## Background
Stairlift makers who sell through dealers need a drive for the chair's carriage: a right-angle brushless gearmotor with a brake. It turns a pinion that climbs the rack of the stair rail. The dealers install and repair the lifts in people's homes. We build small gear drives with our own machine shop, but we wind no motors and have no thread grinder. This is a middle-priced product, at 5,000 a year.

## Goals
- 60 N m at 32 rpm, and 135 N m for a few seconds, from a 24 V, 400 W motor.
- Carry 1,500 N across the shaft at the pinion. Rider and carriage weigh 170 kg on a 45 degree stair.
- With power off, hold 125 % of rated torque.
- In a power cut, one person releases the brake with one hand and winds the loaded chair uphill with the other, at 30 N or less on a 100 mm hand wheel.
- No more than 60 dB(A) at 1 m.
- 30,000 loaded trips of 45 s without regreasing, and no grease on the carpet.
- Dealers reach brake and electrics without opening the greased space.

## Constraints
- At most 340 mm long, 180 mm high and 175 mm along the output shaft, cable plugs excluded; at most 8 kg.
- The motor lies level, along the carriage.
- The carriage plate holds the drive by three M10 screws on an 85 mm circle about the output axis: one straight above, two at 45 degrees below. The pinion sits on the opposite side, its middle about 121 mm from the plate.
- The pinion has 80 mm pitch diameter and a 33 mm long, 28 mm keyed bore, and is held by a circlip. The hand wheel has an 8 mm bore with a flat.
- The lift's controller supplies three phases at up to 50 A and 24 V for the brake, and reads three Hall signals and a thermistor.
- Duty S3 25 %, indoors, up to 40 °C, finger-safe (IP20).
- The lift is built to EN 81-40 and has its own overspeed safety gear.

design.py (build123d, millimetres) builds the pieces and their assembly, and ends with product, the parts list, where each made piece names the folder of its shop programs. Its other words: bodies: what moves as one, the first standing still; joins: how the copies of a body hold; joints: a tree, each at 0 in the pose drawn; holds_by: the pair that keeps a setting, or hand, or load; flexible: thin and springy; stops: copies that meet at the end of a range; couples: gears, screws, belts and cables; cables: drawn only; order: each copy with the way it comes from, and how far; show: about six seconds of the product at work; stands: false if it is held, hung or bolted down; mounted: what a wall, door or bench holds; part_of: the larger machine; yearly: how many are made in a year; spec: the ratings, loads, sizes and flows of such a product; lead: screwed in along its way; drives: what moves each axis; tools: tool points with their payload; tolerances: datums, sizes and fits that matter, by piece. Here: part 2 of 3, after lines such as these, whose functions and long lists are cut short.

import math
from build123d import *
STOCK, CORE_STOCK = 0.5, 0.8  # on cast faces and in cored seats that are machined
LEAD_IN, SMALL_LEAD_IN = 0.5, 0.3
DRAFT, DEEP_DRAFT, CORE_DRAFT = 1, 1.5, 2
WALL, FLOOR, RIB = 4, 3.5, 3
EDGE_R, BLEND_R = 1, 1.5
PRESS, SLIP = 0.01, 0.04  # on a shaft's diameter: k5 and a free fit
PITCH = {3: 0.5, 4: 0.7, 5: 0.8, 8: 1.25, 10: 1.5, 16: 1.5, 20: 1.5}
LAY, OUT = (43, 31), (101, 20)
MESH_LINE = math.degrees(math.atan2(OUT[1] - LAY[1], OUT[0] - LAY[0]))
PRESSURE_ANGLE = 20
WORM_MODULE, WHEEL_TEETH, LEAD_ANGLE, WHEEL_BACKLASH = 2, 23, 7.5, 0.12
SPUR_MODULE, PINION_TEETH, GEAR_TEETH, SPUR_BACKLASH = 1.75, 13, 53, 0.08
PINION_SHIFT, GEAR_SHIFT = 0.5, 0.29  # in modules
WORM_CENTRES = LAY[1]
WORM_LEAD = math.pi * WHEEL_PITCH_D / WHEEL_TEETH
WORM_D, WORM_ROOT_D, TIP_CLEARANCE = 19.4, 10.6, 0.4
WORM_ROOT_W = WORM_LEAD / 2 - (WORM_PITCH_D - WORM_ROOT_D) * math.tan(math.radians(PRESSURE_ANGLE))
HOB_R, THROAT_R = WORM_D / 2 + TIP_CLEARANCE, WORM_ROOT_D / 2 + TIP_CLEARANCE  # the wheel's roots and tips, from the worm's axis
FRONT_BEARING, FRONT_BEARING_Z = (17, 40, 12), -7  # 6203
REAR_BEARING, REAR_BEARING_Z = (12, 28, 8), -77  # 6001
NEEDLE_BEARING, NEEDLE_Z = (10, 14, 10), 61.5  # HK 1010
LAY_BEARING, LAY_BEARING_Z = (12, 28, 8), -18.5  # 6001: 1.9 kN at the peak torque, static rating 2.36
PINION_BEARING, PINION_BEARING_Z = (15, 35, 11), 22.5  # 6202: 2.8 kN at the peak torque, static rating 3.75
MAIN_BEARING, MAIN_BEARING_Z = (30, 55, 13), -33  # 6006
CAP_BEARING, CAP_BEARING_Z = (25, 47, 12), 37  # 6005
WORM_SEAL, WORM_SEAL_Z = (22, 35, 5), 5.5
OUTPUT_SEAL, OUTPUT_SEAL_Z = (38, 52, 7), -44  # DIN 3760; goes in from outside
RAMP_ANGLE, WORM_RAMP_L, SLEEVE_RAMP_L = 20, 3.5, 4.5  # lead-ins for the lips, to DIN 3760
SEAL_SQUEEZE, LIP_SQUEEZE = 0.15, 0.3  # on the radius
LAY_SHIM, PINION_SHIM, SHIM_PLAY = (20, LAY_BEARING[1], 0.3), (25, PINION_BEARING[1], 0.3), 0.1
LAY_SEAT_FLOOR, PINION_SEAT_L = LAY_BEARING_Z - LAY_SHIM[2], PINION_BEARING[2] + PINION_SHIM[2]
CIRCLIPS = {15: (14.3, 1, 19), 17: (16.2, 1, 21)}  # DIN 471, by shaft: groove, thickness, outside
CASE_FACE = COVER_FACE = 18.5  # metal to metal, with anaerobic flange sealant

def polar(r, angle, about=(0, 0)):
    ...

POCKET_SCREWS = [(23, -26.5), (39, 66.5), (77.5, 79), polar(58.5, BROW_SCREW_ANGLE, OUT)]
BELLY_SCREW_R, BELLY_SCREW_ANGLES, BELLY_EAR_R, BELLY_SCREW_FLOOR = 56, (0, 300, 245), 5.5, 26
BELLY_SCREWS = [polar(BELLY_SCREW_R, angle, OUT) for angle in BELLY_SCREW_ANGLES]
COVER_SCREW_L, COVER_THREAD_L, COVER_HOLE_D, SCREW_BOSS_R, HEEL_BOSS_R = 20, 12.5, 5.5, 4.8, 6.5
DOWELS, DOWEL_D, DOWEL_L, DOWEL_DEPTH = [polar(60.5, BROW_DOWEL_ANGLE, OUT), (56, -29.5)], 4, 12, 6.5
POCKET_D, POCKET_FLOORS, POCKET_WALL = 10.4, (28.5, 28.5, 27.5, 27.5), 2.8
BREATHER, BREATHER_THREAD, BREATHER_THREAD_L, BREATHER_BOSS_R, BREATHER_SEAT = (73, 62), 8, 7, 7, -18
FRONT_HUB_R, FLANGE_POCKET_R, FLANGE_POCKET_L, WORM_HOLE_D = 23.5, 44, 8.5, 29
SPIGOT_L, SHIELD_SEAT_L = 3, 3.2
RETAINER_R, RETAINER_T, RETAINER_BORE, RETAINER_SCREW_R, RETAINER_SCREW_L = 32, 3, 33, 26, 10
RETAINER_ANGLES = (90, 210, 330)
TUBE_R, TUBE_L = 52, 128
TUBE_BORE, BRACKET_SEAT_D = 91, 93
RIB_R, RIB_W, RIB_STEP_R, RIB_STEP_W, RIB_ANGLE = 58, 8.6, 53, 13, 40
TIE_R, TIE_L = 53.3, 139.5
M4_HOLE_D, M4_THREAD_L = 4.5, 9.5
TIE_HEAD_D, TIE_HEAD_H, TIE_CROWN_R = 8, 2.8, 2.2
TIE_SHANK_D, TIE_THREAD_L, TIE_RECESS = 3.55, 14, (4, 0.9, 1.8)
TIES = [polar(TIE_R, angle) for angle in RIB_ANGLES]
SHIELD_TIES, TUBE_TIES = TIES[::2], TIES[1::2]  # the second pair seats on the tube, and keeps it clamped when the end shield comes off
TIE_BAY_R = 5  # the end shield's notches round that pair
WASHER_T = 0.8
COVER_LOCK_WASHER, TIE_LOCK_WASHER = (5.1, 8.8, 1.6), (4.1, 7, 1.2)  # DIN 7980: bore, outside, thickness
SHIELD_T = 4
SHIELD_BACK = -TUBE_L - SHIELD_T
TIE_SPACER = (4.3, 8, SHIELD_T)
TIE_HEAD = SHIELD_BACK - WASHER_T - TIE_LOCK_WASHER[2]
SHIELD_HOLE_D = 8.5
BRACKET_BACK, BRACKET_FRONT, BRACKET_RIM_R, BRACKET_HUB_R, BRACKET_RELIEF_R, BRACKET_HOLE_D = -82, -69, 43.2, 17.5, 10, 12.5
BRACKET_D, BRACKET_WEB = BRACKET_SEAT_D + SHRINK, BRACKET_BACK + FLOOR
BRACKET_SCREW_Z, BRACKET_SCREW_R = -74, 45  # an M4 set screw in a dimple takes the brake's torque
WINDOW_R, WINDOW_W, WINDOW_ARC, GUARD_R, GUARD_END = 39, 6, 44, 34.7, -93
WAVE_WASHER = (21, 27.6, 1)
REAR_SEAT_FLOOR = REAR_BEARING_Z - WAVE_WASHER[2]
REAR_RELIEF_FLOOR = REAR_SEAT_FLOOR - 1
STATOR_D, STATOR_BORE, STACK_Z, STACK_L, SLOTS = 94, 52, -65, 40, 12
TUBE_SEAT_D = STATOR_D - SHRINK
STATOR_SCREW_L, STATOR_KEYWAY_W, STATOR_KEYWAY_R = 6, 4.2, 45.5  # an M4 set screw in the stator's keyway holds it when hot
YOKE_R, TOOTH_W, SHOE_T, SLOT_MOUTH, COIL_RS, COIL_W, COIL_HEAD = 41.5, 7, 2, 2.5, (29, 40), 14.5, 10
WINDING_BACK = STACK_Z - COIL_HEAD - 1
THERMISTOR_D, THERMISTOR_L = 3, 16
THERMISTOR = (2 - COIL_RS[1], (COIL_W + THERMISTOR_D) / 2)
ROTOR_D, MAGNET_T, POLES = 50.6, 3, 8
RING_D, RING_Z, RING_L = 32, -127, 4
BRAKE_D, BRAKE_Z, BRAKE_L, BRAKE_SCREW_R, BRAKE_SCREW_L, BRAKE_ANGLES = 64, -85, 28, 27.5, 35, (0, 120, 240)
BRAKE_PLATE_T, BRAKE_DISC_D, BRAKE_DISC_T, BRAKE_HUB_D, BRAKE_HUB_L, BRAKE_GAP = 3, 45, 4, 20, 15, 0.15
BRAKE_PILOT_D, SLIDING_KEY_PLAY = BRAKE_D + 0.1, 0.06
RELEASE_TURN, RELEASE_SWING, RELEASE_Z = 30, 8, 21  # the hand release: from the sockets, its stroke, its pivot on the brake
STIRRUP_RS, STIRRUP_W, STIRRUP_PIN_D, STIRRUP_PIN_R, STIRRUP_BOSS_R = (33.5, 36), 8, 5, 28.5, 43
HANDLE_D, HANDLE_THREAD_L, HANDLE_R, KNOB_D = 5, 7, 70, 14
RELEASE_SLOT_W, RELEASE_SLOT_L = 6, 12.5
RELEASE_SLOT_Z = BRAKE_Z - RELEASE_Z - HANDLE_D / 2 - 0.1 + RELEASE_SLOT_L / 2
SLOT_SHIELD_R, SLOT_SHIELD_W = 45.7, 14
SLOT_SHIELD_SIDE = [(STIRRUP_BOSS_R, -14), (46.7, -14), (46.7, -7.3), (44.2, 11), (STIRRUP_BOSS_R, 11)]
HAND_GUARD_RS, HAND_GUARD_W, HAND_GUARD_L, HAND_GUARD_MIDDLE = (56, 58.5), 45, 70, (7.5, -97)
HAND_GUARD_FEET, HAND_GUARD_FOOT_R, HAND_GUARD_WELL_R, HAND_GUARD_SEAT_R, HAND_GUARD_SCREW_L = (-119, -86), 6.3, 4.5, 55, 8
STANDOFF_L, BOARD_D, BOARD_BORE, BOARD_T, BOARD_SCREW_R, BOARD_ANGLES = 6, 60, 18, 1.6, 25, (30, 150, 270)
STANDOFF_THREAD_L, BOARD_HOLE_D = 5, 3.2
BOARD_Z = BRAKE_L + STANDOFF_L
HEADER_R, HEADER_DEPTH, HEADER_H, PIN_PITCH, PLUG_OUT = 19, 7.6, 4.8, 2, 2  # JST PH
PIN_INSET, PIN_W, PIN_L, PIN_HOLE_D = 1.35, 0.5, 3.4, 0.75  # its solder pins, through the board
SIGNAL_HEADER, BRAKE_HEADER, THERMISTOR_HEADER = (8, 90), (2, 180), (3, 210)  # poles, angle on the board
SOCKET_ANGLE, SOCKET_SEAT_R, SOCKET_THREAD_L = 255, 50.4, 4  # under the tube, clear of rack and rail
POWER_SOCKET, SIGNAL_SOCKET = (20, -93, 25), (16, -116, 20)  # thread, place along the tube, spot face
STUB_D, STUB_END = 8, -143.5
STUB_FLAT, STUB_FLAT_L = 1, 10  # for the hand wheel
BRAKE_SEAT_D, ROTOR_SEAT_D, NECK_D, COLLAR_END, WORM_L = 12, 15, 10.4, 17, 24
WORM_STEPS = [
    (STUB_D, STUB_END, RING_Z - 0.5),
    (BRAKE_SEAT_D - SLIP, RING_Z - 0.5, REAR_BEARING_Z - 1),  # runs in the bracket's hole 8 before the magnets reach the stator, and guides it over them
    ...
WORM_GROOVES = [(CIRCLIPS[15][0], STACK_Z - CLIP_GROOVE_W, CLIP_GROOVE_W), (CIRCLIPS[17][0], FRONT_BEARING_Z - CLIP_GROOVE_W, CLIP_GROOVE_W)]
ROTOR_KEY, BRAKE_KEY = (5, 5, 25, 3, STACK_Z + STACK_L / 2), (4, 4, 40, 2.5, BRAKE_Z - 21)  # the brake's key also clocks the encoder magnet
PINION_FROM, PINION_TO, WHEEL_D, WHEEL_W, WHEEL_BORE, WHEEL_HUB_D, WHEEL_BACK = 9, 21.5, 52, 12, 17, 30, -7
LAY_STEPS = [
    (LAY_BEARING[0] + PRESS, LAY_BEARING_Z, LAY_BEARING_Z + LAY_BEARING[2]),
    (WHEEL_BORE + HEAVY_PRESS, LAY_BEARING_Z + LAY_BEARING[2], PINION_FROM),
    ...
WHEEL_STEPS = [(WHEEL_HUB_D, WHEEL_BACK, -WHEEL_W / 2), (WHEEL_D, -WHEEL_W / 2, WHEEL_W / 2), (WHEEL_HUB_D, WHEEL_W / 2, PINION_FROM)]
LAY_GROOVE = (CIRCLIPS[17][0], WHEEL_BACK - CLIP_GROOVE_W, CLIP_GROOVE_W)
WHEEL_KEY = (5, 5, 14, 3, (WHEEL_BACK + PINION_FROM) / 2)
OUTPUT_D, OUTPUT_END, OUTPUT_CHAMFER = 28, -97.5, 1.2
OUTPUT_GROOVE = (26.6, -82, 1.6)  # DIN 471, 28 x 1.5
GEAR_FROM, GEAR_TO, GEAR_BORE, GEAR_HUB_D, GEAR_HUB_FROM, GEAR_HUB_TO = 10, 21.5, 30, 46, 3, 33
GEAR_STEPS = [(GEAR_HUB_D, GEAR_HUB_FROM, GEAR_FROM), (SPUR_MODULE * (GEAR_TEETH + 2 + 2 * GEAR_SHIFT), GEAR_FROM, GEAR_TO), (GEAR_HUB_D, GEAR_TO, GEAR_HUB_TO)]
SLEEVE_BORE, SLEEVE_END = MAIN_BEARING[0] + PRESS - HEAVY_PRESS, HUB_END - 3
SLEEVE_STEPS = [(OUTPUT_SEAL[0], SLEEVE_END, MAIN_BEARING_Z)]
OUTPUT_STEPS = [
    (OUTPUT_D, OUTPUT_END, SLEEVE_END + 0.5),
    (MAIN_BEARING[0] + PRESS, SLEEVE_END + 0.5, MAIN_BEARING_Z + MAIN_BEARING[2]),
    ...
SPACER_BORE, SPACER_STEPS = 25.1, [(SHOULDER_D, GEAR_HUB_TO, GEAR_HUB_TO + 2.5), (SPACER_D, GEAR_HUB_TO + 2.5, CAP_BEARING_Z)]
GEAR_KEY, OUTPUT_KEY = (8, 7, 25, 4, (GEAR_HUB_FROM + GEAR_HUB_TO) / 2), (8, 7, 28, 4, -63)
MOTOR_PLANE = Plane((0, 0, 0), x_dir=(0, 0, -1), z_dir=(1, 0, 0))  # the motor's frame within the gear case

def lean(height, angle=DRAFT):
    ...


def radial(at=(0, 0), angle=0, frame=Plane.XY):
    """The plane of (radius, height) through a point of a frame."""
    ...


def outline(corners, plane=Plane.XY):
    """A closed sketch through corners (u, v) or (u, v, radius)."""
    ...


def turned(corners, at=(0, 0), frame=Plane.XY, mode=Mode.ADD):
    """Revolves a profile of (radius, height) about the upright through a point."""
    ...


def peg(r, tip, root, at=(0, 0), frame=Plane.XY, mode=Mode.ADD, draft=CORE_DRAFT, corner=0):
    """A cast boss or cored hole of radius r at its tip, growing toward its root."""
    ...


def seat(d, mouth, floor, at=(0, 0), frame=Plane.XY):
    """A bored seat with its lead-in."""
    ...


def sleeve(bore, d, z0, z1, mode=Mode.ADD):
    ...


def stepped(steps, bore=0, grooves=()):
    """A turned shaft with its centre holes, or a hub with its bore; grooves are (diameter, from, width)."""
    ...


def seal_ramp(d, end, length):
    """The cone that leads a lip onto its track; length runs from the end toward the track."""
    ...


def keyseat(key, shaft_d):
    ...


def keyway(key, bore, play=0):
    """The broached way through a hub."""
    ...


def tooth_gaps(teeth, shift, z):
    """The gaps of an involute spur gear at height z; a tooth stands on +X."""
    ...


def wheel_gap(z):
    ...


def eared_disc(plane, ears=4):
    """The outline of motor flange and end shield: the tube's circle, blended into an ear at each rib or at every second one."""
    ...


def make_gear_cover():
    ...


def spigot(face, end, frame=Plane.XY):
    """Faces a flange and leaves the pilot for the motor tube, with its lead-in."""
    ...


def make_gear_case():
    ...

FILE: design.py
# ---------------------------------------------------------------- motor housing

def tube_section():
    """The extrusion: a round tube with four stepped ribs that carry the tie screws."""
    half = [(TUBE_R - 2, RIB_STEP_W / 2), (RIB_STEP_R, RIB_STEP_W / 2, 0.6), (RIB_STEP_R, RIB_W / 2 + 0.3, 1), (RIB_R, RIB_W / 2, 0.8)]
    with BuildSketch() as section:
        Circle(TUBE_R)
        with PolarLocations(0, 4, RIB_ANGLE):
            add(outline([(u, -v, *radius) for u, v, *radius in half] + half[::-1]))
        fillet([v for v in section.vertices() if abs(math.hypot(v.X, v.Y) - TUBE_R) < 0.01 and abs(v.Y) > 1], 0.6)
        Circle(TUBE_BORE / 2, mode=Mode.SUBTRACT)
        with Locations(*TIES):
            Circle(M4_HOLE_D / 2, mode=Mode.SUBTRACT)
    return section.sketch


def socket_plane(socket):
    return Plane((*polar(SOCKET_SEAT_R, SOCKET_ANGLE), socket[1]), x_dir=(0, 0, 1), z_dir=(*polar(1, SOCKET_ANGLE), 0))


def set_screw_planes():
    """The tops of the screws that lock the stator and the bearing bracket."""
    tips = ((STATOR_KEYWAY_R, STACK_Z + STACK_L / 2), (BRACKET_SCREW_R, BRACKET_SCREW_Z))
    return [Plane((*polar(r + STATOR_SCREW_L, SOCKET_ANGLE), z), z_dir=(*polar(1, SOCKET_ANGLE), 0)) for r, z in tips]


def make_motor_tube():
    with BuildPart() as tube:
        extrude(tube_section(), -TUBE_L)
        seat(TUBE_SEAT_D, 0, STACK_Z)
        seat(TUBE_SEAT_D, -TUBE_L, SHIELD_SEAT_L - TUBE_L)
        mouth, step = SHIELD_SEAT_L - TUBE_L, (TUBE_SEAT_D - BRACKET_SEAT_D) / 2
        turned([(0, mouth), (TUBE_SEAT_D / 2, mouth), (BRACKET_SEAT_D / 2, mouth + step), (BRACKET_SEAT_D / 2, BRACKET_FRONT), (0, BRACKET_FRONT)], mode=Mode.SUBTRACT)
        for socket in (POWER_SOCKET, SIGNAL_SOCKET):
            with Locations(socket_plane(socket).offset(3)):
                CounterBoreHole(socket[0] / 2, socket[2] / 2, 3, 12)
        with Locations(*[plane.offset(2) for plane in set_screw_planes()]):
            Hole(2, STATOR_SCREW_L + 2)
        release_angle = SOCKET_ANGLE + RELEASE_TURN
        with Locations(*[Plane((*polar(TUBE_R + 1, release_angle), z), z_dir=(*polar(1, release_angle), 0)) for z in HAND_GUARD_FEET]):
            Hole(2, HAND_GUARD_SCREW_L)
        with BuildSketch(Plane((0, 0, RELEASE_SLOT_Z), x_dir=(0, 0, 1), z_dir=(*polar(1, SOCKET_ANGLE + RELEASE_TURN), 0))):
            SlotOverall(RELEASE_SLOT_L, RELEASE_SLOT_W)
        extrude(amount=RIB_R, mode=Mode.SUBTRACT)
    return tube.part


def brake_pads():
    return [polar(BRAKE_SCREW_R, RELEASE_TURN - angle) for angle in BRAKE_ANGLES]


def bracket_casting():
    """A web with rim and hub toward the stator, three windows for the leads, and a guard that centres the brake and keeps the leads off its disc"""
    front, rim, pilot, hole = BRACKET_FRONT + STOCK, BRACKET_D / 2 + STOCK, BRAKE_PILOT_D / 2 - 0.4, BRACKET_HOLE_D / 2 - CORE_STOCK
    with BuildPart() as casting:
        turned([(hole, BRACKET_BACK), (pilot - 0.5, BRACKET_BACK, EDGE_R), (pilot, GUARD_END), (GUARD_R, GUARD_END), (GUARD_R + 0.4, BRACKET_BACK, 0.6),
                (rim + 0.3, BRACKET_BACK), (rim, front), (BRACKET_RIM_R + 0.4, front), (BRACKET_RIM_R, BRACKET_WEB, 0.8),
                (BRACKET_HUB_R + 0.4, BRACKET_WEB, BLEND_R), (BRACKET_HUB_R, front), (hole + 0.8, front)])
        peg(REAR_BEARING[1] / 2 - CORE_STOCK, REAR_SEAT_FLOOR + STOCK, front, mode=Mode.SUBTRACT)
        peg(BRACKET_RELIEF_R, REAR_RELIEF_FLOOR, front, mode=Mode.SUBTRACT, corner=0.6)
        for at in brake_pads():
            peg(SCREW_BOSS_R, BRAKE_Z - STOCK, BRACKET_BACK + 1, at)
        with BuildSketch(Plane.XY.offset(BRACKET_WEB)):
            with PolarLocations(0, len(BRAKE_ANGLES), RELEASE_TURN):
                SlotArc(Edge.make_circle(WINDOW_R, start_angle=-WINDOW_ARC / 2, end_angle=WINDOW_ARC / 2), WINDOW_W)
        extrude(amount=FLOOR, dir=(0, 0, -1), taper=2 * CORE_DRAFT, mode=Mode.SUBTRACT)
    return casting.part


def make_bearing_bracket():
    """Carries rear bearing and brake inside the tube, so that brake, board and leads are fitted in sight from its open end"""
    r = BRACKET_D / 2
    with BuildPart() as bracket:
        add(bracket_casting())
        turned([(0, GUARD_END - 1), (r, GUARD_END - 1), (r, BRACKET_FRONT - SMALL_LEAD_IN), (r - SMALL_LEAD_IN, BRACKET_FRONT), (0, BRACKET_FRONT)], mode=Mode.INTERSECT)
        seat(REAR_BEARING[1], BRACKET_FRONT, REAR_SEAT_FLOOR)
        seat(BRACKET_HOLE_D, REAR_RELIEF_FLOOR, BRACKET_BACK)
        seat(BRAKE_PILOT_D, GUARD_END, BRAKE_Z)
        with Locations(*[(*at, BRACKET_WEB) for at in brake_pads()]):
            Hole(2, BRACKET_WEB - BRAKE_Z)
        with Locations(Plane((r, 0, BRACKET_SCREW_Z), z_dir=(1, 0, 0))):
            Hole(STATOR_KEYWAY_W / 2, r - BRACKET_SCREW_R)
    return bracket.part


def shield_casting():
    """The spigot lies inside the tube"""
    inner, web = -TUBE_L + STOCK, SHIELD_BACK + FLOOR
    with BuildPart() as casting:
        extrude(eared_disc(Plane.XY.offset(inner), 2), SHIELD_BACK - inner, taper=CORE_DRAFT)
        for at in TUBE_TIES:
            peg(TIE_BAY_R, inner + 1, SHIELD_BACK - 1, at, mode=Mode.SUBTRACT)
        peg(STATOR_D / 2 + STOCK, SPIGOT_L - TUBE_L, web)
        peg(FLANGE_POCKET_R, web, SPIGOT_L - TUBE_L + 1, mode=Mode.SUBTRACT, draft=3, corner=EDGE_R)
    return casting.part


def make_end_shield():
    with BuildPart() as shield:
        add(shield_casting())
        spigot(-TUBE_L, SPIGOT_L - TUBE_L)
        with BuildSketch(Plane.XY.offset(SHIELD_BACK)):
            Circle(SHIELD_HOLE_D / 2)
            with Locations(*SHIELD_TIES):
                Circle(M4_HOLE_D / 2)
        extrude(amount=SHIELD_T, mode=Mode.SUBTRACT)
    return shield.part


def make_slot_shield():
    """Rides on the stirrup's boss, round the handle, and covers the tube's slot from inside throughout the stroke"""
    with BuildPart() as shield:
        extrude(outline(SLOT_SHIELD_SIDE, Plane.XZ), SLOT_SHIELD_W / 2, both=True)
        sleeve(0, 2 * SLOT_SHIELD_R, -20, 20, Mode.INTERSECT)
        with Locations(Plane.YZ.offset(SLOT_SHIELD_R + 1)):
            Hole(HANDLE_D / 2 + 0.1, 5)
    return shield.part


def make_hand_guard():
    """Keeps the hand on the release knob off the hot tube; X points from the motor axis to the knob"""
    inner, outer = HAND_GUARD_RS
    with BuildPart() as guard:
        with BuildSketch(Plane.YZ.offset(inner)):
            with Locations(HAND_GUARD_MIDDLE):
                RectangleRounded(HAND_GUARD_W, HAND_GUARD_L, 6)
            with Locations((0, RELEASE_SLOT_Z)):
                SlotOverall(RELEASE_SLOT_L + 4, RELEASE_SLOT_W + 2, rotation=90, mode=Mode.SUBTRACT)
        extrude(amount=outer - inner)
        for z in HAND_GUARD_FEET:
            peg(HAND_GUARD_FOOT_R, TUBE_R - 1, inner + 1, (0, z), Plane.YZ)
        sleeve(0, 2 * TUBE_R, -TUBE_L - 10, 0, Mode.SUBTRACT)
        for z in HAND_GUARD_FEET:
            peg(HAND_GUARD_WELL_R, HAND_GUARD_SEAT_R, outer + 1, (0, z), Plane.YZ, Mode.SUBTRACT)
            peg(M4_HOLE_D / 2, TUBE_R - 1, HAND_GUARD_SEAT_R + 1, (0, z), Plane.YZ, Mode.SUBTRACT, draft=0)
    return guard.part


def tie_recess():
    """The corners of the cross recess."""
    reach, half = TIE_RECESS[0] / 2, TIE_RECESS[1] / 2
    arm = [Vector(reach, -half), Vector(reach, half), Vector(1.4 * half, 1.4 * half)]
    return [tuple(corner.rotate(Axis.Z, 90 * k))[:2] for k in range(4) for corner in arm]


def make_tie_screw():
    """A pan-head through bolt; its shank is the blank of the rolled M4 thread"""
    thread_end = TIE_THREAD_L - TIE_L
    with BuildPart() as screw:
        turned([(0, 0), (TIE_HEAD_D / 2, 0, 0.4), (TIE_HEAD_D / 2, TIE_HEAD_H, TIE_CROWN_R), (0, TIE_HEAD_H)])
        turned([(0, 0), (0, -TIE_L), (2, -TIE_L), (2, thread_end), (TIE_SHANK_D / 2, thread_end), (TIE_SHANK_D / 2, 0)])
        extrude(outline(tie_recess(), Plane.XY.offset(TIE_HEAD_H)), -TIE_RECESS[2], mode=Mode.SUBTRACT)
    return screw.part


def make_bearing_retainer():
    """Holds the front bearing's outer ring against the worm's thrust"""
    with BuildPart() as retainer:
        with BuildSketch():
            Circle(RETAINER_R)
            Circle(RETAINER_BORE / 2, mode=Mode.SUBTRACT)
            with Locations(*[polar(RETAINER_SCREW_R, angle) for angle in RETAINER_ANGLES]):
                Circle(M4_HOLE_D / 2, mode=Mode.SUBTRACT)
        extrude(amount=RETAINER_T)
    return retainer.part


def header_pins(poles, back=0):
    """The solder pins of a header whose back stands at x = back."""
    return [(back + PIN_INSET, (k - (poles - 1) / 2) * PIN_PITCH) for k in range(poles)]


def make_hall_board():
    """Three Hall latches for commutation, and the plugs of brake and thermistor"""
    with BuildPart() as board:
        with BuildSketch():
            Circle(BOARD_D / 2)
            Circle(BOARD_BORE / 2, mode=Mode.SUBTRACT)
            with Locations(*[polar(BOARD_SCREW_R, angle) for angle in BOARD_ANGLES]):
                Circle(BOARD_HOLE_D / 2, mode=Mode.SUBTRACT)
            for poles, angle in (SIGNAL_HEADER, BRAKE_HEADER, THERMISTOR_HEADER):
                with Locations(Rot(0, 0, angle)), Locations(*header_pins(poles, HEADER_R)):
                    Circle(PIN_HOLE_D / 2, mode=Mode.SUBTRACT)
        extrude(amount=BOARD_T)
    return board.part


# ---------------------------------------------------------------- shafts and gears

def make_worm_shaft():
    """The motor shaft, with a right-hand single-start worm cut on it, hardened and polished."""
    root, over = WORM_ROOT_D / 2, WORM_D / 2 + 0.1
    flank = lean(over - root, PRESSURE_ANGLE)
    turns = 2 * math.ceil(WORM_L / WORM_LEAD / 2) + 2
    first = LAY[0] - (turns / 2 + 0.25) * WORM_LEAD
    with BuildPart() as groove:
        with BuildLine():
            Helix(WORM_LEAD, WORM_LEAD, root)
        half = WORM_ROOT_W / 2
        sweep(outline([(root, -half), (over, -half - flank), (over, half + flank), (root, half)], Plane.XZ), is_frenet=True)
    with BuildPart() as shaft:
        stepped(WORM_STEPS, grooves=WORM_GROOVES)
        seal_ramp(WORM_SEAL[0], COLLAR_END, -WORM_RAMP_L)
        for turn in range(turns):
            with Locations((0, 0, first + turn * WORM_LEAD)):
                add(groove.part, mode=Mode.SUBTRACT)
        for key, d in ((ROTOR_KEY, ROTOR_SEAT_D), (BRAKE_KEY, BRAKE_SEAT_D)):
            extrude(keyseat(key, d), key[1], mode=Mode.SUBTRACT)
        with Locations((STUB_D / 2, 0, STUB_END)):
            Box(2 * STUB_FLAT, STUB_D, 2 * STUB_FLAT_L, mode=Mode.SUBTRACT)
    return shaft.part


def make_layshaft():
    """Carries the worm wheel; its pinion is cut on it"""
    with BuildPart() as shaft:
        stepped(LAY_STEPS, grooves=[LAY_GROOVE])
        extrude(keyseat(WHEEL_KEY, WHEEL_BORE), WHEEL_KEY[1], mode=Mode.SUBTRACT)
        extrude(tooth_gaps(PINION_TEETH, PINION_SHIFT, PINION_FROM), PINION_TO - PINION_FROM, dir=(0, 0, 1), mode=Mode.SUBTRACT)
    return shaft.part


def make_output_gear():
    """Spur gear keyed to the output shaft"""
    with BuildPart() as gear:
        stepped(GEAR_STEPS, GEAR_BORE)
        keyway(GEAR_KEY, GEAR_BORE)
        extrude(tooth_gaps(GEAR_TEETH, GEAR_SHIFT, GEAR_FROM), GEAR_TO - GEAR_FROM, dir=(0, 0, 1), mode=Mode.SUBTRACT)
    return gear.part


def make_output_shaft():
    with BuildPart() as shaft:
        stepped(OUTPUT_STEPS, grooves=[OUTPUT_GROOVE])
        r = OUTPUT_D / 2
        turned([(r - OUTPUT_CHAMFER, OUTPUT_END), (r + 1, OUTPUT_END), (r + 1, OUTPUT_END + OUTPUT_CHAMFER + 1)], mode=Mode.SUBTRACT)
        for key, d in ((GEAR_KEY, GEAR_BORE), (OUTPUT_KEY, OUTPUT_D)):
            extrude(keyseat(key, d), key[1], mode=Mode.SUBTRACT)
    return shaft.part


def make_gear_spacer():
    """Lies between the output gear and the cap bearing"""
    with BuildPart() as spacer:
        stepped(SPACER_STEPS, SPACER_BORE)
    return spacer.part


def make_seal_sleeve():
    """The hard track of the output seal; its end face stops the rack pinion 3 clear of the case"""
    with BuildPart() as part:
        stepped(SLEEVE_STEPS, SLEEVE_BORE)
        seal_ramp(OUTPUT_SEAL[0], SLEEVE_END, SLEEVE_RAMP_L)
    return part.part


# ---------------------------------------------------------------- bought units

def make_worm_wheel():
    """A throated wheel, whose flanks wrap the worm and touch it along lines. Only a hob of the worm's own size cuts it, so it comes from a gear maker."""
    with BuildPart() as gap:
        loft([wheel_gap((WHEEL_W / 2 + 0.1) * k / 4) for k in range(-4, 5)])
    with BuildPart() as wheel:
        stepped(WHEEL_STEPS, WHEEL_BORE)
        with BuildSketch(Plane.XZ):
            with Locations((WORM_CENTRES, 0)):
                Circle(THROAT_R)
        revolve(axis=Axis.Z, mode=Mode.SUBTRACT)
        keyway(WHEEL_KEY, WHEEL_BORE)
        with PolarLocations(0, WHEEL_TEETH, 180 / WHEEL_TEETH):
            add(gap.part, mode=Mode.SUBTRACT)
    return wheel.part


def make_stator():
    with BuildPart() as stator:
        with BuildSketch(Plane.XY.offset(STACK_Z)):
            Circle(STATOR_D / 2)
            Circle(YOKE_R, mode=Mode.SUBTRACT)
            Circle(STATOR_BORE / 2 + SHOE_T)
            with PolarLocations(STATOR_BORE / 2, SLOTS):
                Rectangle(YOKE_R - STATOR_BORE / 2 + 1, TOOTH_W, align=(Align.MIN, Align.CENTER))
            with PolarLocations(STATOR_BORE / 2, SLOTS, 180 / SLOTS):
                Rectangle(3 * SHOE_T, SLOT_MOUTH, mode=Mode.SUBTRACT)
            Circle(STATOR_BORE / 2, mode=Mode.SUBTRACT)
            with Locations((STATOR_D / 2, 0)):
                Rectangle(STATOR_D - 2 * STATOR_KEYWAY_R, STATOR_KEYWAY_W, mode=Mode.SUBTRACT)
        extrude(amount=STACK_L)
    return stator.part


def make_winding():
    """A coil on each tooth, and the ring that links them in star."""
    with BuildPart() as coil:
        with BuildSketch(Plane.YZ.offset(COIL_RS[0])):
            with Locations((0, STACK_Z + STACK_L / 2)):
                RectangleRounded(COIL_W, STACK_L + 2 * COIL_HEAD, 6)
                Rectangle(TOOTH_W, STACK_L, mode=Mode.SUBTRACT)
        extrude(amount=COIL_RS[1] - COIL_RS[0])
    with BuildPart() as winding:
        sleeve(2 * COIL_RS[0] + 4, 2 * COIL_RS[1] + 2, WINDING_BACK, WINDING_BACK + 3)
        add(make_thermistor(), mode=Mode.SUBTRACT)
        with PolarLocations(0, SLOTS):
            add(coil.part)
    return winding.part


def make_thermistor():
    """Lies in a slot against a coil, and is varnished in with it."""
    with BuildPart() as probe:
        peg(THERMISTOR_D / 2, WINDING_BACK + THERMISTOR_L, WINDING_BACK, THERMISTOR, draft=0, corner=EDGE_R)
    return probe.part


def make_rotor():
    with BuildPart() as rotor:
        sleeve(ROTOR_SEAT_D, ROTOR_D, STACK_Z, STACK_Z + STACK_L)
        chamfer(rotor.edges().filter_by(GeomType.CIRCLE), SMALL_LEAD_IN)
        keyway(ROTOR_KEY, ROTOR_SEAT_D)
        with PolarLocations(ROTOR_D / 2, POLES):
            Box(2 * MAGNET_T, MAGNET_T, 2 * TUBE_L, mode=Mode.SUBTRACT)
    return rotor.part


def make_encoder_magnet():
    with BuildPart() as ring:
        sleeve(BRAKE_SEAT_D, RING_D, RING_Z, RING_Z + RING_L)
        chamfer(ring.edges().filter_by(GeomType.CIRCLE), SMALL_LEAD_IN)
        keyway(BRAKE_KEY, BRAKE_SEAT_D, SLIDING_KEY_PLAY)
    return ring.part


def make_brake():
    """Friction plate, three pillars, armature and magnet body."""
    armature = BRAKE_PLATE_T + BRAKE_DISC_T + 2 * BRAKE_GAP
    with BuildPart() as brake:
        sleeve(BRAKE_HUB_D + 2, BRAKE_D, 0, BRAKE_PLATE_T)
        sleeve(BRAKE_HUB_D + 2, BRAKE_D, armature, BRAKE_L)
        sleeve(BRAKE_D - 2, BRAKE_D, armature + 4, armature + 4.4, Mode.SUBTRACT)
        with Locations(*[(*polar(BRAKE_SCREW_R, angle), BRAKE_L / 2) for angle in BRAKE_ANGLES]):
            Cylinder(4.2, BRAKE_L)
            Cylinder(M4_HOLE_D / 2, BRAKE_L, mode=Mode.SUBTRACT)
        with Locations(*[(*polar(BOARD_SCREW_R, angle), BRAKE_L) for angle in BOARD_ANGLES]):
            Hole(1.5, STANDOFF_THREAD_L + 2)
        with Locations(*[Plane((0, side * BRAKE_D / 2, RELEASE_Z), z_dir=(0, side, 0)) for side in (1, -1)]):
            Hole(STIRRUP_PIN_D / 2, BRAKE_D / 2 - STIRRUP_PIN_R + 0.1)
    return brake.part


def make_brake_stirrup():
    """The brake's hand release: cams on its two pins lift the armature, and the brake's springs turn it back when it is let go."""
    inner, outer = STIRRUP_RS
    with BuildPart() as stirrup:
        sleeve(2 * inner, 2 * outer, -STIRRUP_W / 2, STIRRUP_W / 2)
        split(bisect_by=Plane.YZ.offset(-STIRRUP_W / 2))
        for side in (1, -1):
            peg((STIRRUP_PIN_D - 2 * SLIP) / 2, STIRRUP_PIN_R, inner + 1, frame=Plane((0, 0, 0), z_dir=(0, side, 0)), draft=0)
        with Locations((inner + 1, 0, 0)):
            Box(STIRRUP_BOSS_R - inner - 1, STIRRUP_W + 2, STIRRUP_W, align=(Align.MIN, Align.CENTER, Align.CENTER))
        with Locations(Plane.YZ.offset(STIRRUP_BOSS_R)):
            Hole(HANDLE_D / 2, HANDLE_THREAD_L + 1.5)
    return stirrup.part


def make_release_handle():
    with BuildPart() as handle:
        shank(HANDLE_D, HANDLE_THREAD_L)
        sleeve(0, HANDLE_D, 0, HANDLE_R - STIRRUP_BOSS_R)
        with Locations((0, 0, HANDLE_R - STIRRUP_BOSS_R)):
            Sphere(KNOB_D / 2)
    return handle.part


def make_brake_disc():
    hub, disc = BRAKE_Z - 1, BRAKE_Z - BRAKE_PLATE_T - BRAKE_GAP
    with BuildPart() as rotor:
        stepped([(BRAKE_HUB_D, hub - BRAKE_HUB_L, disc - BRAKE_DISC_T), (BRAKE_DISC_D, disc - BRAKE_DISC_T, disc), (BRAKE_HUB_D, disc, hub)], BRAKE_SEAT_D)
        keyway(BRAKE_KEY, BRAKE_SEAT_D, SLIDING_KEY_PLAY)
    return rotor.part


def make_breather():
    """A vent plug with a grease-tight membrane under its cap."""
    with BuildPart() as plug:
        shank(BREATHER_THREAD, BREATHER_THREAD_L)
        with BuildSketch():
            RegularPolygon(6, 6, major_radius=False)
        extrude(amount=3)
        peg(5.5, 6, 3, draft=0, corner=BLEND_R)
        sleeve(0, 3, -BREATHER_THREAD_L, 3, Mode.SUBTRACT)
        with Locations((0, 0, 3.9)), PolarLocations(0, 2, angular_range=180):
            Box(12, 2, 1, mode=Mode.SUBTRACT)
    return plug.part


def make_socket(socket, poles):
    """A keyed panel socket: fixing thread below z = 0, hexagon, shell and pins above."""
    thread, _, across = socket
    with BuildPart() as part:
        sleeve(0, thread, -SOCKET_THREAD_L, 0)
        with BuildSketch():
            RegularPolygon(across / 2 - 0.3, 6)
        extrude(amount=4)
        stepped([(thread - 3, 4, 14)], thread - 6)
        with Locations((thread / 2 - 3, 0, 8)):
            Box(2, 1.5, 8)
        with Locations((0, 0, 7.5)), PolarLocations(thread / 5, poles, 180 / poles):
            Cylinder(4 / poles, 7)
    return part.part


def make_header(poles):
    """JST PH side-entry header, its mouth toward +X; its pins let it sit on the board one way up only."""
    with BuildPart() as header:
        Box(HEADER_DEPTH, poles * PIN_PITCH + 1.9, HEADER_H, align=(Align.MIN, Align.CENTER, Align.MIN))
        add(make_plug(poles, grip=0), mode=Mode.SUBTRACT)
        with Locations(*header_pins(poles)):
            Box(PIN_W, PIN_W, PIN_L, align=(Align.CENTER, Align.CENTER, Align.MAX))
    return header.part


def make_plug(poles, grip=0.06):
    """JST PHR, with its keying rib."""
    with BuildPart() as plug:
        with Locations((HEADER_DEPTH / 2 + PLUG_OUT, 0, HEADER_H / 2)):
            Box(HEADER_DEPTH, poles * PIN_PITCH + 0.3 + grip, HEADER_H - 1.4)
            Box(HEADER_DEPTH, poles * PIN_PITCH / 2, HEADER_H / 2, align=(Align.CENTER, Align.CENTER, Align.MIN))
    return plug.part


# ---------------------------------------------------------------- standard parts

def make_ring(bore, d, length):
    with BuildPart() as ring:
        sleeve(bore, d, 0, length)
    return ring.part


def make_shim(shim):
    bore, d, thickness = shim
    with BuildPart() as ring:
        sleeve(bore, d - SHIM_PLAY, 0, thickness)
    return ring.part


def make_bearing_ring(bearing, outer):
    bore, d, width = bearing
    parting = bore + 0.32 * (d - bore)
    with BuildPart() as ring:
        sleeve(*((parting + 0.5, d) if outer else (bore, parting)), 0, width)
        chamfer(ring.edges().filter_by(GeomType.CIRCLE).group_by(SortBy.RADIUS)[-1 if outer else 0], 0.3)
    return ring.part


def make_lip_seal(seal):
    """At its free size; its open side, which faces the grease, looks toward +Z."""
    r, outer, width = seal[0] / 2 - LIP_SQUEEZE, seal[1] / 2 + SEAL_SQUEEZE, seal[2]
    with BuildPart() as part:
        turned([(r + 0.6, 0), (outer - 0.4, 0), (outer, 0.8), (outer, width - 0.8), (outer - 0.3, width), (outer - 1.3, width), (outer - 1.3, 1.5), (r + 2, 1.5), (r + 2, width - 1), (r + 0.8, width - 1), (r, width - 1.8), (r, width - 2.4), (r + 0.6, width - 4)])
    return part.part


def make_circlip(shaft_d):
    groove, thickness, d = CIRCLIPS[shaft_d]
    with BuildPart() as clip:
        with BuildSketch():
            Circle(d / 2)
            with Locations((-d / 2, 2.6), (-d / 2, -2.6)):
                Circle(1.8)
                Circle(0.85, mode=Mode.SUBTRACT)
            Circle(groove / 2, mode=Mode.SUBTRACT)
            Rectangle(d, 2, align=(Align.MAX, Align.CENTER), mode=Mode.SUBTRACT)
        extrude(amount=-thickness)
    return clip.part


def make_key(key, shaft_d):
    with BuildPart() as part:
        extrude(keyseat(key, shaft_d), key[1])
    return part.part


def shank(d, length):
    turned([(0, 0), (0, -length), (0.38 * d, -length), (d / 2, 0.12 * d - length), (d / 2, 0)])


def hex_socket(across, top, depth):
    extrude(outline([polar(across / math.sqrt(3), 60 * k) for k in range(6)], Plane.XY.offset(top)), -depth, mode=Mode.SUBTRACT)


def make_cap_screw(d, length):
    head, socket = {4: (7, 3), 5: (8.5, 4)}[d]
    with BuildPart() as screw:
        turned([(0, 0), (head / 2, 0), (head / 2, d, d / 8), (0, d)])
        shank(d, length)
        hex_socket(socket, d, 0.55 * d)
    return screw.part


def make_pan_screw(length):
    """ISO 7045, M3."""
    d, head, height = 3, 5.6, 2.4
    with BuildPart() as screw:
        turned([(0, 0), (head / 2, 0), (head / 2, height, 0.65 * height), (0, height)])
        shank(d, length)
        for angle in (0, 90):
            recess = [(-0.55 * d, height), (-0.2 * d, 0.3 * height), (0.2 * d, 0.3 * height), (0.55 * d, height)]
            extrude(outline(recess, radial(angle=angle)), d / 9, both=True, mode=Mode.SUBTRACT)
    return screw.part

def make_button_screw(length):
    """ISO 7380, M4."""
    with BuildPart() as screw:
        turned([(0, 0), (3.8, 0), (3.8, 0.4), (2.9, 1.6, 3), (1.55, 2.2), (0, 2.2)])
        shank(4, length)
        hex_socket(2.5, 2.2, 1.6)
    return screw.part


def make_set_screw(length):
    """ISO 4026, M4."""
    with BuildPart() as screw:
        shank(4, length)
        hex_socket(2, 0, 2.3)
    return screw.part


def make_dowel():
    with BuildPart() as dowel:
        stepped([(DOWEL_D, 0, DOWEL_L)])
    return dowel.part


def make_standoff():
    with BuildPart() as standoff:
        with BuildSketch():
            RegularPolygon(2.5, 6, major_radius=False)
        extrude(amount=STANDOFF_L)
        shank(3, STANDOFF_THREAD_L)
        with Locations((0, 0, STANDOFF_L)):
            Hole(1.5, STANDOFF_THREAD_L)
    return standoff.part


# ---------------------------------------------------------------- assembly

AXIS_HEIGHT = KNOB_D / 2 - polar(HANDLE_R, SOCKET_ANGLE + RELEASE_TURN)[1]
GEARBOX = Pos(0, 0, AXIS_HEIGHT) * Rot(90, 0, 0)
MOTOR = GEARBOX * MOTOR_PLANE.location
LAY_TURN = -90  # a wheel tooth points at the worm
OUT_TURN = MESH_LINE + 180 + ((MESH_LINE - LAY_TURN) * PINION_TEETH + 11.5 * 360) / GEAR_TEETH  # in mesh, keys downward
LAYSHAFT = GEARBOX * Pos(*LAY) * Rot(0, 0, LAY_TURN)
OUTPUT = GEARBOX * Pos(*OUT) * Rot(0, 0, OUT_TURN)
STATOR = MOTOR * Rot(0, 0, SOCKET_ANGLE)
BRAKE_SEAT = STATOR * Rot(0, 0, RELEASE_TURN) * Pos(0, 0, BRAKE_Z) * Rot(180, 0, 0)
RELEASE = BRAKE_SEAT * Pos(0, 0, RELEASE_Z)
HAND_GUARD = STATOR * Rot(0, 0, RELEASE_TURN)
SIGNAL_PLACE, BRAKE_PLACE, THERMISTOR_PLACE = (BRAKE_SEAT * Rot(0, 0, angle) * Pos(HEADER_R, 0, BOARD_Z + BOARD_T) for _, angle in (SIGNAL_HEADER, BRAKE_HEADER, THERMISTOR_HEADER))
SCREW_SEATS = [*[(*at, floor) for at, floor in zip(POCKET_SCREWS, POCKET_FLOORS)], *[(*at, BELLY_SCREW_FLOOR) for at in BELLY_SCREWS]]

if __name__ == "__main__":
    cover_screw, cover_washer, dowel = make_cap_screw(5, COVER_SCREW_L), make_ring(*COVER_LOCK_WASHER), make_dowel()
    tie_screw, tie_washer, tie_lock_washer = make_tie_screw(), make_ring(4.3, 9, WASHER_T), make_ring(*TIE_LOCK_WASHER)
    retainer_screw, brake_screw, board_screw, standoff = make_button_screw(RETAINER_SCREW_L), make_cap_screw(4, BRAKE_SCREW_L), make_pan_screw(5), make_standoff()
    set_screw, guard_screw, tie_spacer = make_set_screw(STATOR_SCREW_L), make_button_screw(HAND_GUARD_SCREW_L), make_ring(*TIE_SPACER)
    assembly = Compound(children=[
        GEARBOX * make_gear_case(),  # Gear case-1
        GEARBOX * make_gear_cover(),  # Gear cover-1
        GEARBOX * Pos(*BREATHER, BREATHER_SEAT) * Rot(180, 0, 0) * make_breather(),  # Breather-1
        *[GEARBOX * Pos(*at, CASE_FACE - DOWEL_L / 2) * dowel for at in DOWELS],  # Dowel
        *[GEARBOX * Pos(*at) * cover_washer for at in SCREW_SEATS],  # Cover washer
        *[GEARBOX * Pos(*at) * Pos(0, 0, COVER_LOCK_WASHER[2]) * cover_screw for at in SCREW_SEATS],  # Cover screw
        MOTOR * make_motor_tube(),  # Motor tube-1
        STATOR * make_bearing_bracket(),  # Bearing bracket-1
        MOTOR * make_end_shield(),  # End shield-1
        *[MOTOR * Pos(*at, SHIELD_BACK) * tie_spacer for at in TUBE_TIES],  # Tie spacer
        *[MOTOR * Pos(*at, SHIELD_BACK - WASHER_T) * tie_washer for at in TIES],  # Tie washer
        *[MOTOR * Pos(*at, TIE_HEAD) * tie_lock_washer for at in TIES],  # Tie lock washer
        *[MOTOR * Pos(*at, TIE_HEAD) * Rot(180, 0, 0) * tie_screw for at in TIES],  # Tie screw
        STATOR * make_stator(),  # Stator-1
        STATOR * make_winding(),  # Stator winding-1
        STATOR * make_thermistor(),  # Winding thermistor-1
        *[MOTOR * plane.location * set_screw for plane in set_screw_planes()],  # Stator screw
        MOTOR * socket_plane(POWER_SOCKET).location * make_socket(POWER_SOCKET, 3),  # Power socket-1
        MOTOR * socket_plane(SIGNAL_SOCKET).location * make_socket(SIGNAL_SOCKET, 8),  # Signal socket-1
        HAND_GUARD * make_hand_guard(),  # Hand guard-1
        *[HAND_GUARD * Plane.YZ.offset(HAND_GUARD_SEAT_R).location * Pos(0, z) * guard_screw for z in HAND_GUARD_FEET],  # Guard screw
        MOTOR * make_worm_shaft(),  # Worm shaft-1
        MOTOR * make_rotor(),  # Rotor-1
        MOTOR * make_key(ROTOR_KEY, ROTOR_SEAT_D),  # Rotor key-1
        MOTOR * Pos(0, 0, STACK_Z) * make_circlip(15),  # Rotor circlip-1
        MOTOR * make_encoder_magnet(),  # Encoder magnet-1
        MOTOR * Pos(0, 0, FRONT_BEARING_Z) * make_bearing_ring(FRONT_BEARING, False),  # Front bearing inner-1
        MOTOR * Pos(0, 0, FRONT_BEARING_Z) * make_bearing_ring(FRONT_BEARING, True),  # Front bearing outer-1
        MOTOR * Pos(0, 0, FRONT_BEARING_Z) * make_circlip(17),  # Circlip-1
        MOTOR * Pos(0, 0, FRONT_BEARING_Z - RETAINER_T) * make_bearing_retainer(),  # Bearing retainer-1
        *[MOTOR * Pos(*polar(RETAINER_SCREW_R, a), FRONT_BEARING_Z - RETAINER_T) * Rot(180, 0, 0) * retainer_screw for a in RETAINER_ANGLES],  # Retainer screw
        MOTOR * Pos(0, 0, WORM_SEAL_Z) * make_lip_seal(WORM_SEAL),  # Worm seal-1
        MOTOR * Pos(0, 0, NEEDLE_Z) * make_ring(NEEDLE_BEARING[0] + SLIP, *NEEDLE_BEARING[1:]),  # Needle bearing-1
        MOTOR * Pos(0, 0, REAR_BEARING_Z) * make_bearing_ring(REAR_BEARING, False),  # Rear bearing inner-1
        MOTOR * Pos(0, 0, REAR_BEARING_Z) * make_bearing_ring(REAR_BEARING, True),  # Rear bearing outer-1
        MOTOR * Pos(0, 0, REAR_SEAT_FLOOR) * make_ring(*WAVE_WASHER),  # Wave washer-1
        BRAKE_SEAT * make_brake(),  # Brake-1
        RELEASE * make_brake_stirrup(),  # Brake stirrup-1
        RELEASE * make_slot_shield(),  # Slot shield-1
        RELEASE * Plane.YZ.offset(STIRRUP_BOSS_R).location * make_release_handle(),  # Release handle-1
        MOTOR * make_brake_disc(),  # Brake disc-1
        MOTOR * make_key(BRAKE_KEY, BRAKE_SEAT_D),  # Brake key-1
        *[BRAKE_SEAT * Pos(*polar(BRAKE_SCREW_R, a), BRAKE_L) * brake_screw for a in BRAKE_ANGLES],  # Brake screw
        *[BRAKE_SEAT * Pos(*polar(BOARD_SCREW_R, a), BRAKE_L) * standoff for a in BOARD_ANGLES],  # Standoff
        BRAKE_SEAT * Pos(0, 0, BOARD_Z) * make_hall_board(),  # Hall board-1
        *[BRAKE_SEAT * Pos(*polar(BOARD_SCREW_R, a), BOARD_Z + BOARD_T) * board_screw for a in BOARD_ANGLES],  # Board screw
        SIGNAL_PLACE * make_header(SIGNAL_HEADER[0]),  # Hall header-1
        SIGNAL_PLACE * make_plug(SIGNAL_HEADER[0]),  # Hall plug-1
        BRAKE_PLACE * make_header(BRAKE_HEADER[0]),  # Brake header-1
        BRAKE_PLACE * make_plug(BRAKE_HEADER[0]),  # Brake plug-1
        THERMISTOR_PLACE * make_header(THERMISTOR_HEADER[0]),  # Thermistor header-1
        THERMISTOR_PLACE * make_plug(THERMISTOR_HEADER[0]),  # Thermistor plug-1
        LAYSHAFT * make_layshaft(),  # Layshaft-1
        LAYSHAFT * make_worm_wheel(),  # Worm wheel-1
        LAYSHAFT * make_key(WHEEL_KEY, WHEEL_BORE),  # Wheel key-1
        LAYSHAFT * Pos(0, 0, WHEEL_BACK) * make_circlip(17),  # Circlip-2
        LAYSHAFT * Pos(0, 0, LAY_BEARING_Z) * make_bearing_ring(LAY_BEARING, False),  # Lay bearing inner-1
        LAYSHAFT * Pos(0, 0, LAY_BEARING_Z) * make_bearing_ring(LAY_BEARING, True),  # Lay bearing outer-1
        LAYSHAFT * Pos(0, 0, PINION_BEARING_Z) * make_bearing_ring(PINION_BEARING, False),  # Pinion bearing inner-1
        LAYSHAFT * Pos(0, 0, PINION_BEARING_Z) * make_bearing_ring(PINION_BEARING, True),  # Pinion bearing outer-1
        GEARBOX * Pos(*LAY, LAY_SEAT_FLOOR) * make_shim(LAY_SHIM),  # Lay shim-1
        GEARBOX * Pos(*LAY, PINION_BEARING_Z + PINION_BEARING[2]) * make_shim(PINION_SHIM),  # Pinion shim-1
        OUTPUT * make_output_shaft(),  # Output shaft-1
        OUTPUT * make_output_gear(),  # Output gear-1
        OUTPUT * make_gear_spacer(),  # Gear spacer-1
        OUTPUT * make_seal_sleeve(),  # Seal sleeve-1
        OUTPUT * make_key(GEAR_KEY, GEAR_BORE),  # Gear key-1
        OUTPUT * Pos(0, 0, MAIN_BEARING_Z) * make_bearing_ring(MAIN_BEARING, False),  # Main bearing inner-1
        OUTPUT * Pos(0, 0, MAIN_BEARING_Z) * make_bearing_ring(MAIN_BEARING, True),  # Main bearing outer-1
        OUTPUT * Pos(0, 0, CAP_BEARING_Z) * make_bearing_ring(CAP_BEARING, False),  # Cap bearing inner-1
        OUTPUT * Pos(0, 0, CAP_BEARING_Z) * make_bearing_ring(CAP_BEARING, True),  # Cap bearing outer-1
        OUTPUT * Pos(0, 0, OUTPUT_SEAL_Z) * make_lip_seal(OUTPUT_SEAL),  # Output seal-1
    ])


def spot(frame, x=0, y=0, z=0):
    return [round(v, 3) for v in (frame * Pos(x, y, z)).position]


def heading(frame, x=0, y=0, z=0):
    return [round(v, 5) for v in (frame * Pos(x, y, z)).position - frame.position]


def way_point(frame, r, angle, z, outward, around, along):
    """A point of a lead inside the motor, and its direction there."""
    frame = frame * Rot(0, 0, angle)
    return ["case", spot(frame, r, 0, z), heading(frame, *Vector(outward, around, along).normalized())]


def copies(name, count):
    return [f"{name}-{k + 1}" for k in range(count)]


def rings(bearing):
    return [f"{bearing} bearing inner-1", f"{bearing} bearing outer-1"]


def put(names, way=None, travel=0):
    return {"put": [names] if isinstance(names, str) else names, **({"from": way, "travel": travel} if way else {})}


def thread(male, d, start, end, at=(0, 0)):
    return {"male": male, "d": d, "pitch": PITCH[d], "from": [*at, start], "to": [*at, end]}


REAR, FRONT, NEAR, FAR, BELOW = [-1, 0, 0], [1, 0, 0], [0, -1, 0], [0, 1, 0], [0, 0, -1]
KEY_SIDE, SOCKET_SIDE = [polar(1, OUT_TURN)[0], 0, polar(1, OUT_TURN)[1]], [0, *polar(1, SOCKET_ANGLE)]
TERMINAL_R = SOCKET_SEAT_R - SOCKET_THREAD_L
PLUG_R, PLUG_Z = HEADER_R + HEADER_DEPTH + PLUG_OUT, BOARD_Z + BOARD_T + HEADER_H / 2
PHASE_R, PHASE_STEP = 37.4, 3.4
THERMISTOR_ANGLE = math.degrees(math.atan2(THERMISTOR[1], THERMISTOR[0]))
PLUGS = {"Hall": SIGNAL_PLACE, "Brake": BRAKE_PLACE, "Thermistor": THERMISTOR_PLACE}
MOTOR_SET = "frameless brushless motor 94 x 40, 12 slots, 8 poles, 24 V 400 W 3000 rpm, 1.27 N m rated, 2.8 N m peak, 10k NTC in the winding"
BRAKE = "spring-applied brake 64 x 28, 2 N m, 24 V 11 W, with hand release"
BEARINGS = {"Front": 6203, "Rear": 6001, "Lay": 6001, "Pinion": 6202, "Cap": 6005}

product = {
    "name": "Brushless stairlift gearmotor",
    "yearly": 5000,
    "pieces": {
        "Gear case": {"folder": "gear_case", "material": "aluminium A380", "finish": "black paint"},
        "Gear cover": {"folder": "gear_cover", "material": "aluminium A380", "finish": "black paint"},
        "Motor tube": {"folder": "motor_tube", "material": "aluminium 6063-T6", "finish": "black anodised"},
        "Bearing bracket": {"folder": "bearing_bracket", "material": "aluminium A380", "finish": "aluminium"},
        "End shield": {"folder": "end_shield", "material": "aluminium A380", "finish": "aluminium"},
        "Slot shield": {"folder": "slot_shield", "material": "PA6", "finish": "black plastic"},
        "Hand guard": {"folder": "hand_guard", "material": "PA6", "finish": "black plastic"},
        "Tie screw": {"folder": "tie_screw", "material": "cold-heading steel C10C", "finish": "brass", "threads": [thread(True, 4, -TIE_L, TIE_THREAD_L - TIE_L)]},
        "Bearing retainer": {"folder": "bearing_retainer", "material": "structural steel S355", "finish": "zinc steel"},
        "Hall board": {"folder": "hall_board", "material": "FR4", "finish": "green plastic"},
        "Worm shaft": {"folder": "worm_shaft", "material": "case-hardening steel 16MnCr5", "finish": "steel"},
        "Layshaft": {"folder": "layshaft", "material": "case-hardening steel 16MnCr5", "finish": "steel"},
        "Output gear": {"folder": "output_gear", "material": "case-hardening steel 16MnCr5", "finish": "steel"},
        "Output shaft": {"folder": "output_shaft", "material": "alloy steel 42CrMo4", "finish": "steel"},
        "Gear spacer": {"folder": "gear_spacer", "material": "free-cutting steel 11SMnPb30", "finish": "steel"},
        "Seal sleeve": {"folder": "seal_sleeve", "material": "case-hardening steel 16MnCr5", "finish": "steel"},
        "Worm wheel": {"bought": f"throated worm wheel, bronze CuSn12Ni2, module {WORM_MODULE}, {WHEEL_TEETH} teeth, right hand, {WORM_CENTRES} mm centres, keyed bore {WHEEL_BORE} H7",
                       "material": "phosphor bronze", "finish": "bronze", "grams": 175},
        "Breather": {"bought": "membrane vent plug M8, with sealing ring", "material": "brass", "finish": "brass", "grams": 7, "threads": [thread(True, BREATHER_THREAD, 0, -BREATHER_THREAD_L)]},
        "Stator": {"bought": MOTOR_SET, "material": "steel", "finish": "steel", "grams": 900},
        "Stator winding": {"bought": MOTOR_SET, "material": "copper", "finish": "copper", "grams": 380},
        "Winding thermistor": {"bought": MOTOR_SET, "material": "PTFE", "finish": "white plastic", "grams": 0.3},
        "Rotor": {"bought": MOTOR_SET, "material": "steel", "finish": "steel", "grams": 540},
        "Encoder magnet": {"bought": "ring magnet 32 x 12 x 4, 8 poles on its face, keyed", "material": "ferrite", "finish": "dark grey plastic", "grams": 14},
        "Brake": {"bought": BRAKE, "material": "steel", "finish": "zinc steel", "grams": 440,
                  "threads": [thread(False, 3, BRAKE_L, BRAKE_L - STANDOFF_THREAD_L - 2, polar(BOARD_SCREW_R, a)) for a in BOARD_ANGLES]},
        "Brake disc": {"bought": BRAKE, "material": "steel", "finish": "blackened steel", "grams": 45},
        "Brake stirrup": {"bought": BRAKE, "material": "steel", "finish": "zinc steel", "grams": 23,
                          "threads": [{"male": False, "d": HANDLE_D, "pitch": PITCH[HANDLE_D], "from": [STIRRUP_BOSS_R, 0, 0], "to": [STIRRUP_BOSS_R - HANDLE_THREAD_L - 1.5, 0, 0]}]},
        "Release handle": {"bought": f"ball handle M{HANDLE_D}, knob {KNOB_D}, with locking patch", "material": "steel", "finish": "red plastic", "grams": 7, "threads": [thread(True, HANDLE_D, 0, -HANDLE_THREAD_L)]},
        "Power socket": {"bought": "keyed panel connector M20 x 1.5, 3 poles, 50 A", "material": "brass", "finish": "black plastic", "grams": 28, "threads": [thread(True, 20, 0, -SOCKET_THREAD_L)]},
        "Signal socket": {"bought": "keyed panel connector M16 x 1.5, 8 poles, 2 A", "material": "brass", "finish": "black plastic", "grams": 16, "threads": [thread(True, 16, 0, -SOCKET_THREAD_L)]},
        "Hall header": {"bought": "connector JST S8B-PH-K", "material": "PA6", "finish": "white plastic", "grams": 0.5},
        "Hall plug": {"bought": "connector plug JST PHR-8", "material": "PA6", "finish": "white plastic", "grams": 0.5},
        "Brake header": {"bought": "connector JST S2B-PH-K", "material": "PA6", "finish": "white plastic", "grams": 0.2},
        "Brake plug": {"bought": "connector plug JST PHR-2", "material": "PA6", "finish": "white plastic", "grams": 0.2},
        "Thermistor header": {"bought": "connector JST S3B-PH-K", "material": "PA6", "finish": "white plastic", "grams": 0.3},
        "Thermistor plug": {"bought": "connector plug JST PHR-3", "material": "PA6", "finish": "white plastic", "grams": 0.2},
        **{f"{name} bearing {ring}": {"bought": f"BEARING {number}"} for name, number in BEARINGS.items() for ring in ("inner", "outer")},
        "Main bearing inner": {"bought": "ball bearing 6006-2RS, 30 x 55 x 13", "material": "steel", "finish": "steel", "grams": 40},
        "Main bearing outer": {"bought": "ball bearing 6006-2RS, 30 x 55 x 13", "material": "steel", "finish": "steel", "grams": 76},
        "Needle bearing": {"bought": "drawn cup needle bearing HK 1010, 10 x 14 x 10", "material": "steel", "finish": "steel", "grams": 4},
        "Worm seal": {"bought": "shaft lip seal, rubber-cased, 22 x 35 x 5", "material": "rubber NBR", "finish": "black rubber", "grams": 5},
        "Output seal": {"bought": "shaft lip seal DIN 3760, {} x {} x {}".format(*OUTPUT_SEAL), "material": "rubber NBR", "finish": "black rubber", "grams": 9},
        "Wave washer": {"bought": "bearing preload wave washer 27.6 x 21, free height 2.5", "material": "spring steel", "finish": "blackened steel", "grams": 1},
        "Lay shim": {"bought": "shim ring DIN 988, {} x {} x {}, thickness selected at assembly".format(*LAY_SHIM), "material": "steel", "finish": "steel", "grams": 0.7},
        "Pinion shim": {"bought": "shim ring DIN 988, {} x {} x {}, thickness selected at assembly".format(*PINION_SHIM), "material": "steel", "finish": "steel", "grams": 1.1},
        "Circlip": {"bought": "circlip DIN 471, 17 x 1", "material": "spring steel", "finish": "blackened steel", "grams": 1, "flexible": True},
        "Rotor circlip": {"bought": "circlip DIN 471, 15 x 1", "material": "spring steel", "finish": "blackened steel", "grams": 1, "flexible": True},
        **{name: {"bought": f"parallel key DIN 6885 A, {w} x {h} x {length}", "material": "steel C45", "finish": "steel", "grams": round(0.0074 * w * h * length, 1)}
           for name, (w, h, length, *_) in {"Rotor key": ROTOR_KEY, "Brake key": BRAKE_KEY, "Wheel key": WHEEL_KEY, "Gear key": GEAR_KEY}.items()},
        "Dowel": {"bought": f"ISO2338 {DOWEL_D}x{DOWEL_L}"},
        "Cover screw": {"bought": f"ISO4762 M5x{COVER_SCREW_L}", "finish": "blackened steel"},
        "Cover washer": {"bought": "lock washer DIN 7980, 5.1 x 8.8 x 1.6", "material": "spring steel", "finish": "blackened steel", "grams": 0.5},
        "Tie spacer": {"bought": "spacer sleeve {} x {} x {}".format(*TIE_SPACER), "material": "steel", "finish": "zinc steel", "grams": 1.1},
        "Tie washer": {"bought": "ISO7089 M4", "finish": "blackened steel"},
        "Tie lock washer": {"bought": "lock washer DIN 7980, 4.1 x 7 x 1.2", "material": "spring steel", "finish": "blackened steel", "grams": 0.2},
        "Retainer screw": {"bought": f"ISO7380 M4x{RETAINER_SCREW_L} with locking patch"},
        "Guard screw": {"bought": f"ISO7380 M4x{HAND_GUARD_SCREW_L} with locking patch"},
        "Stator screw": {"bought": f"ISO4026 M4x{STATOR_SCREW_L} with locking patch", "finish": "blackened steel"},
        "Brake screw": {"bought": f"ISO4762 M4x{BRAKE_SCREW_L} with locking patch"},
        "Board screw": {"bought": "ISO7045 M3x5 with locking patch"},
        "Standoff": {"bought": "hexagon standoff M3 x 6, male and female, with locking patch", "material": "brass", "finish": "brass", "grams": 1,
                     "threads": [thread(True, 3, 0, -STANDOFF_THREAD_L), thread(False, 3, STANDOFF_L, STANDOFF_L - STANDOFF_THREAD_L)]},
    },
    "bodies": {
        "case": ["Gear case-1"],
        "output": ["Output shaft-1", "Output gear-1", "Gear spacer-1", "Seal sleeve-1", "Gear key-1", "Main bearing inner-1", "Cap bearing inner-1"],
        "layshaft": ["Layshaft-1", "Worm wheel-1", "Wheel key-1", "Circlip-2", "Lay bearing inner-1", "Pinion bearing inner-1"],
        "rotor": ["Worm shaft-1", "Rotor-1", "Rotor key-1", "Rotor circlip-1", "Encoder magnet-1", "Circlip-1", "Front bearing inner-1", "Rear bearing inner-1", "Brake disc-1", "Brake key-1"],
        "release": ["Brake stirrup-1", "Slot shield-1", "Release handle-1"],
    },
    "joins": [
        *[[copy, "Motor tube-1", "press"] for copy in ("Stator-1", "Bearing bracket-1")],  # shrink fits, made in one heat
        ["Encoder magnet-1", "Worm shaft-1", "glue"],
        ["Slot shield-1", "Brake stirrup-1", "glue"],  # the handle and the tube then trap it as well
        *[[f"{name} header-1", "Hall board-1", "solder"] for name in PLUGS],
        *[[f"{name} plug-1", f"{name} header-1", "press"] for name in PLUGS],  # a friction lock that fingers undo
        *[[copy, "Gear case-1", "press"] for copy in ("Needle bearing-1", "Worm seal-1", "Output seal-1", *copies("Dowel", 2))],
        *[[copy, "Worm shaft-1", "press"] for copy in ("Front bearing inner-1", "Rear bearing inner-1")],
        *[[copy, "Layshaft-1", "press"] for copy in ("Worm wheel-1", "Lay bearing inner-1", "Pinion bearing inner-1")],
        *[[copy, "Output shaft-1", "press"] for copy in ("Main bearing inner-1", "Cap bearing inner-1", "Seal sleeve-1")],
    ],
    "joints": [
        {"name": "output", "type": "hinge", "on": "case", "moves": "output", "at": spot(OUTPUT), "axis": FAR},
        {"name": "layshaft", "type": "hinge", "on": "case", "moves": "layshaft", "at": spot(LAYSHAFT), "axis": FAR},
        {"name": "rotor", "type": "hinge", "on": "case", "moves": "rotor", "at": spot(MOTOR), "axis": FRONT},
        # One hand holds the brake off; the other winds the rider up with 0.9 N m at the stub, 18 N on a 100 mm wheel.
        {"name": "brake release", "type": "hinge", "on": "case", "moves": "release", "at": spot(RELEASE), "axis": heading(RELEASE, y=1), "range": [0, RELEASE_SWING], "holds_by": "hand"},
    ],
    "stops": [{"joint": "brake release", "at": at, "between": ["Release handle-1", "Motor tube-1"]} for at in (0, RELEASE_SWING)],
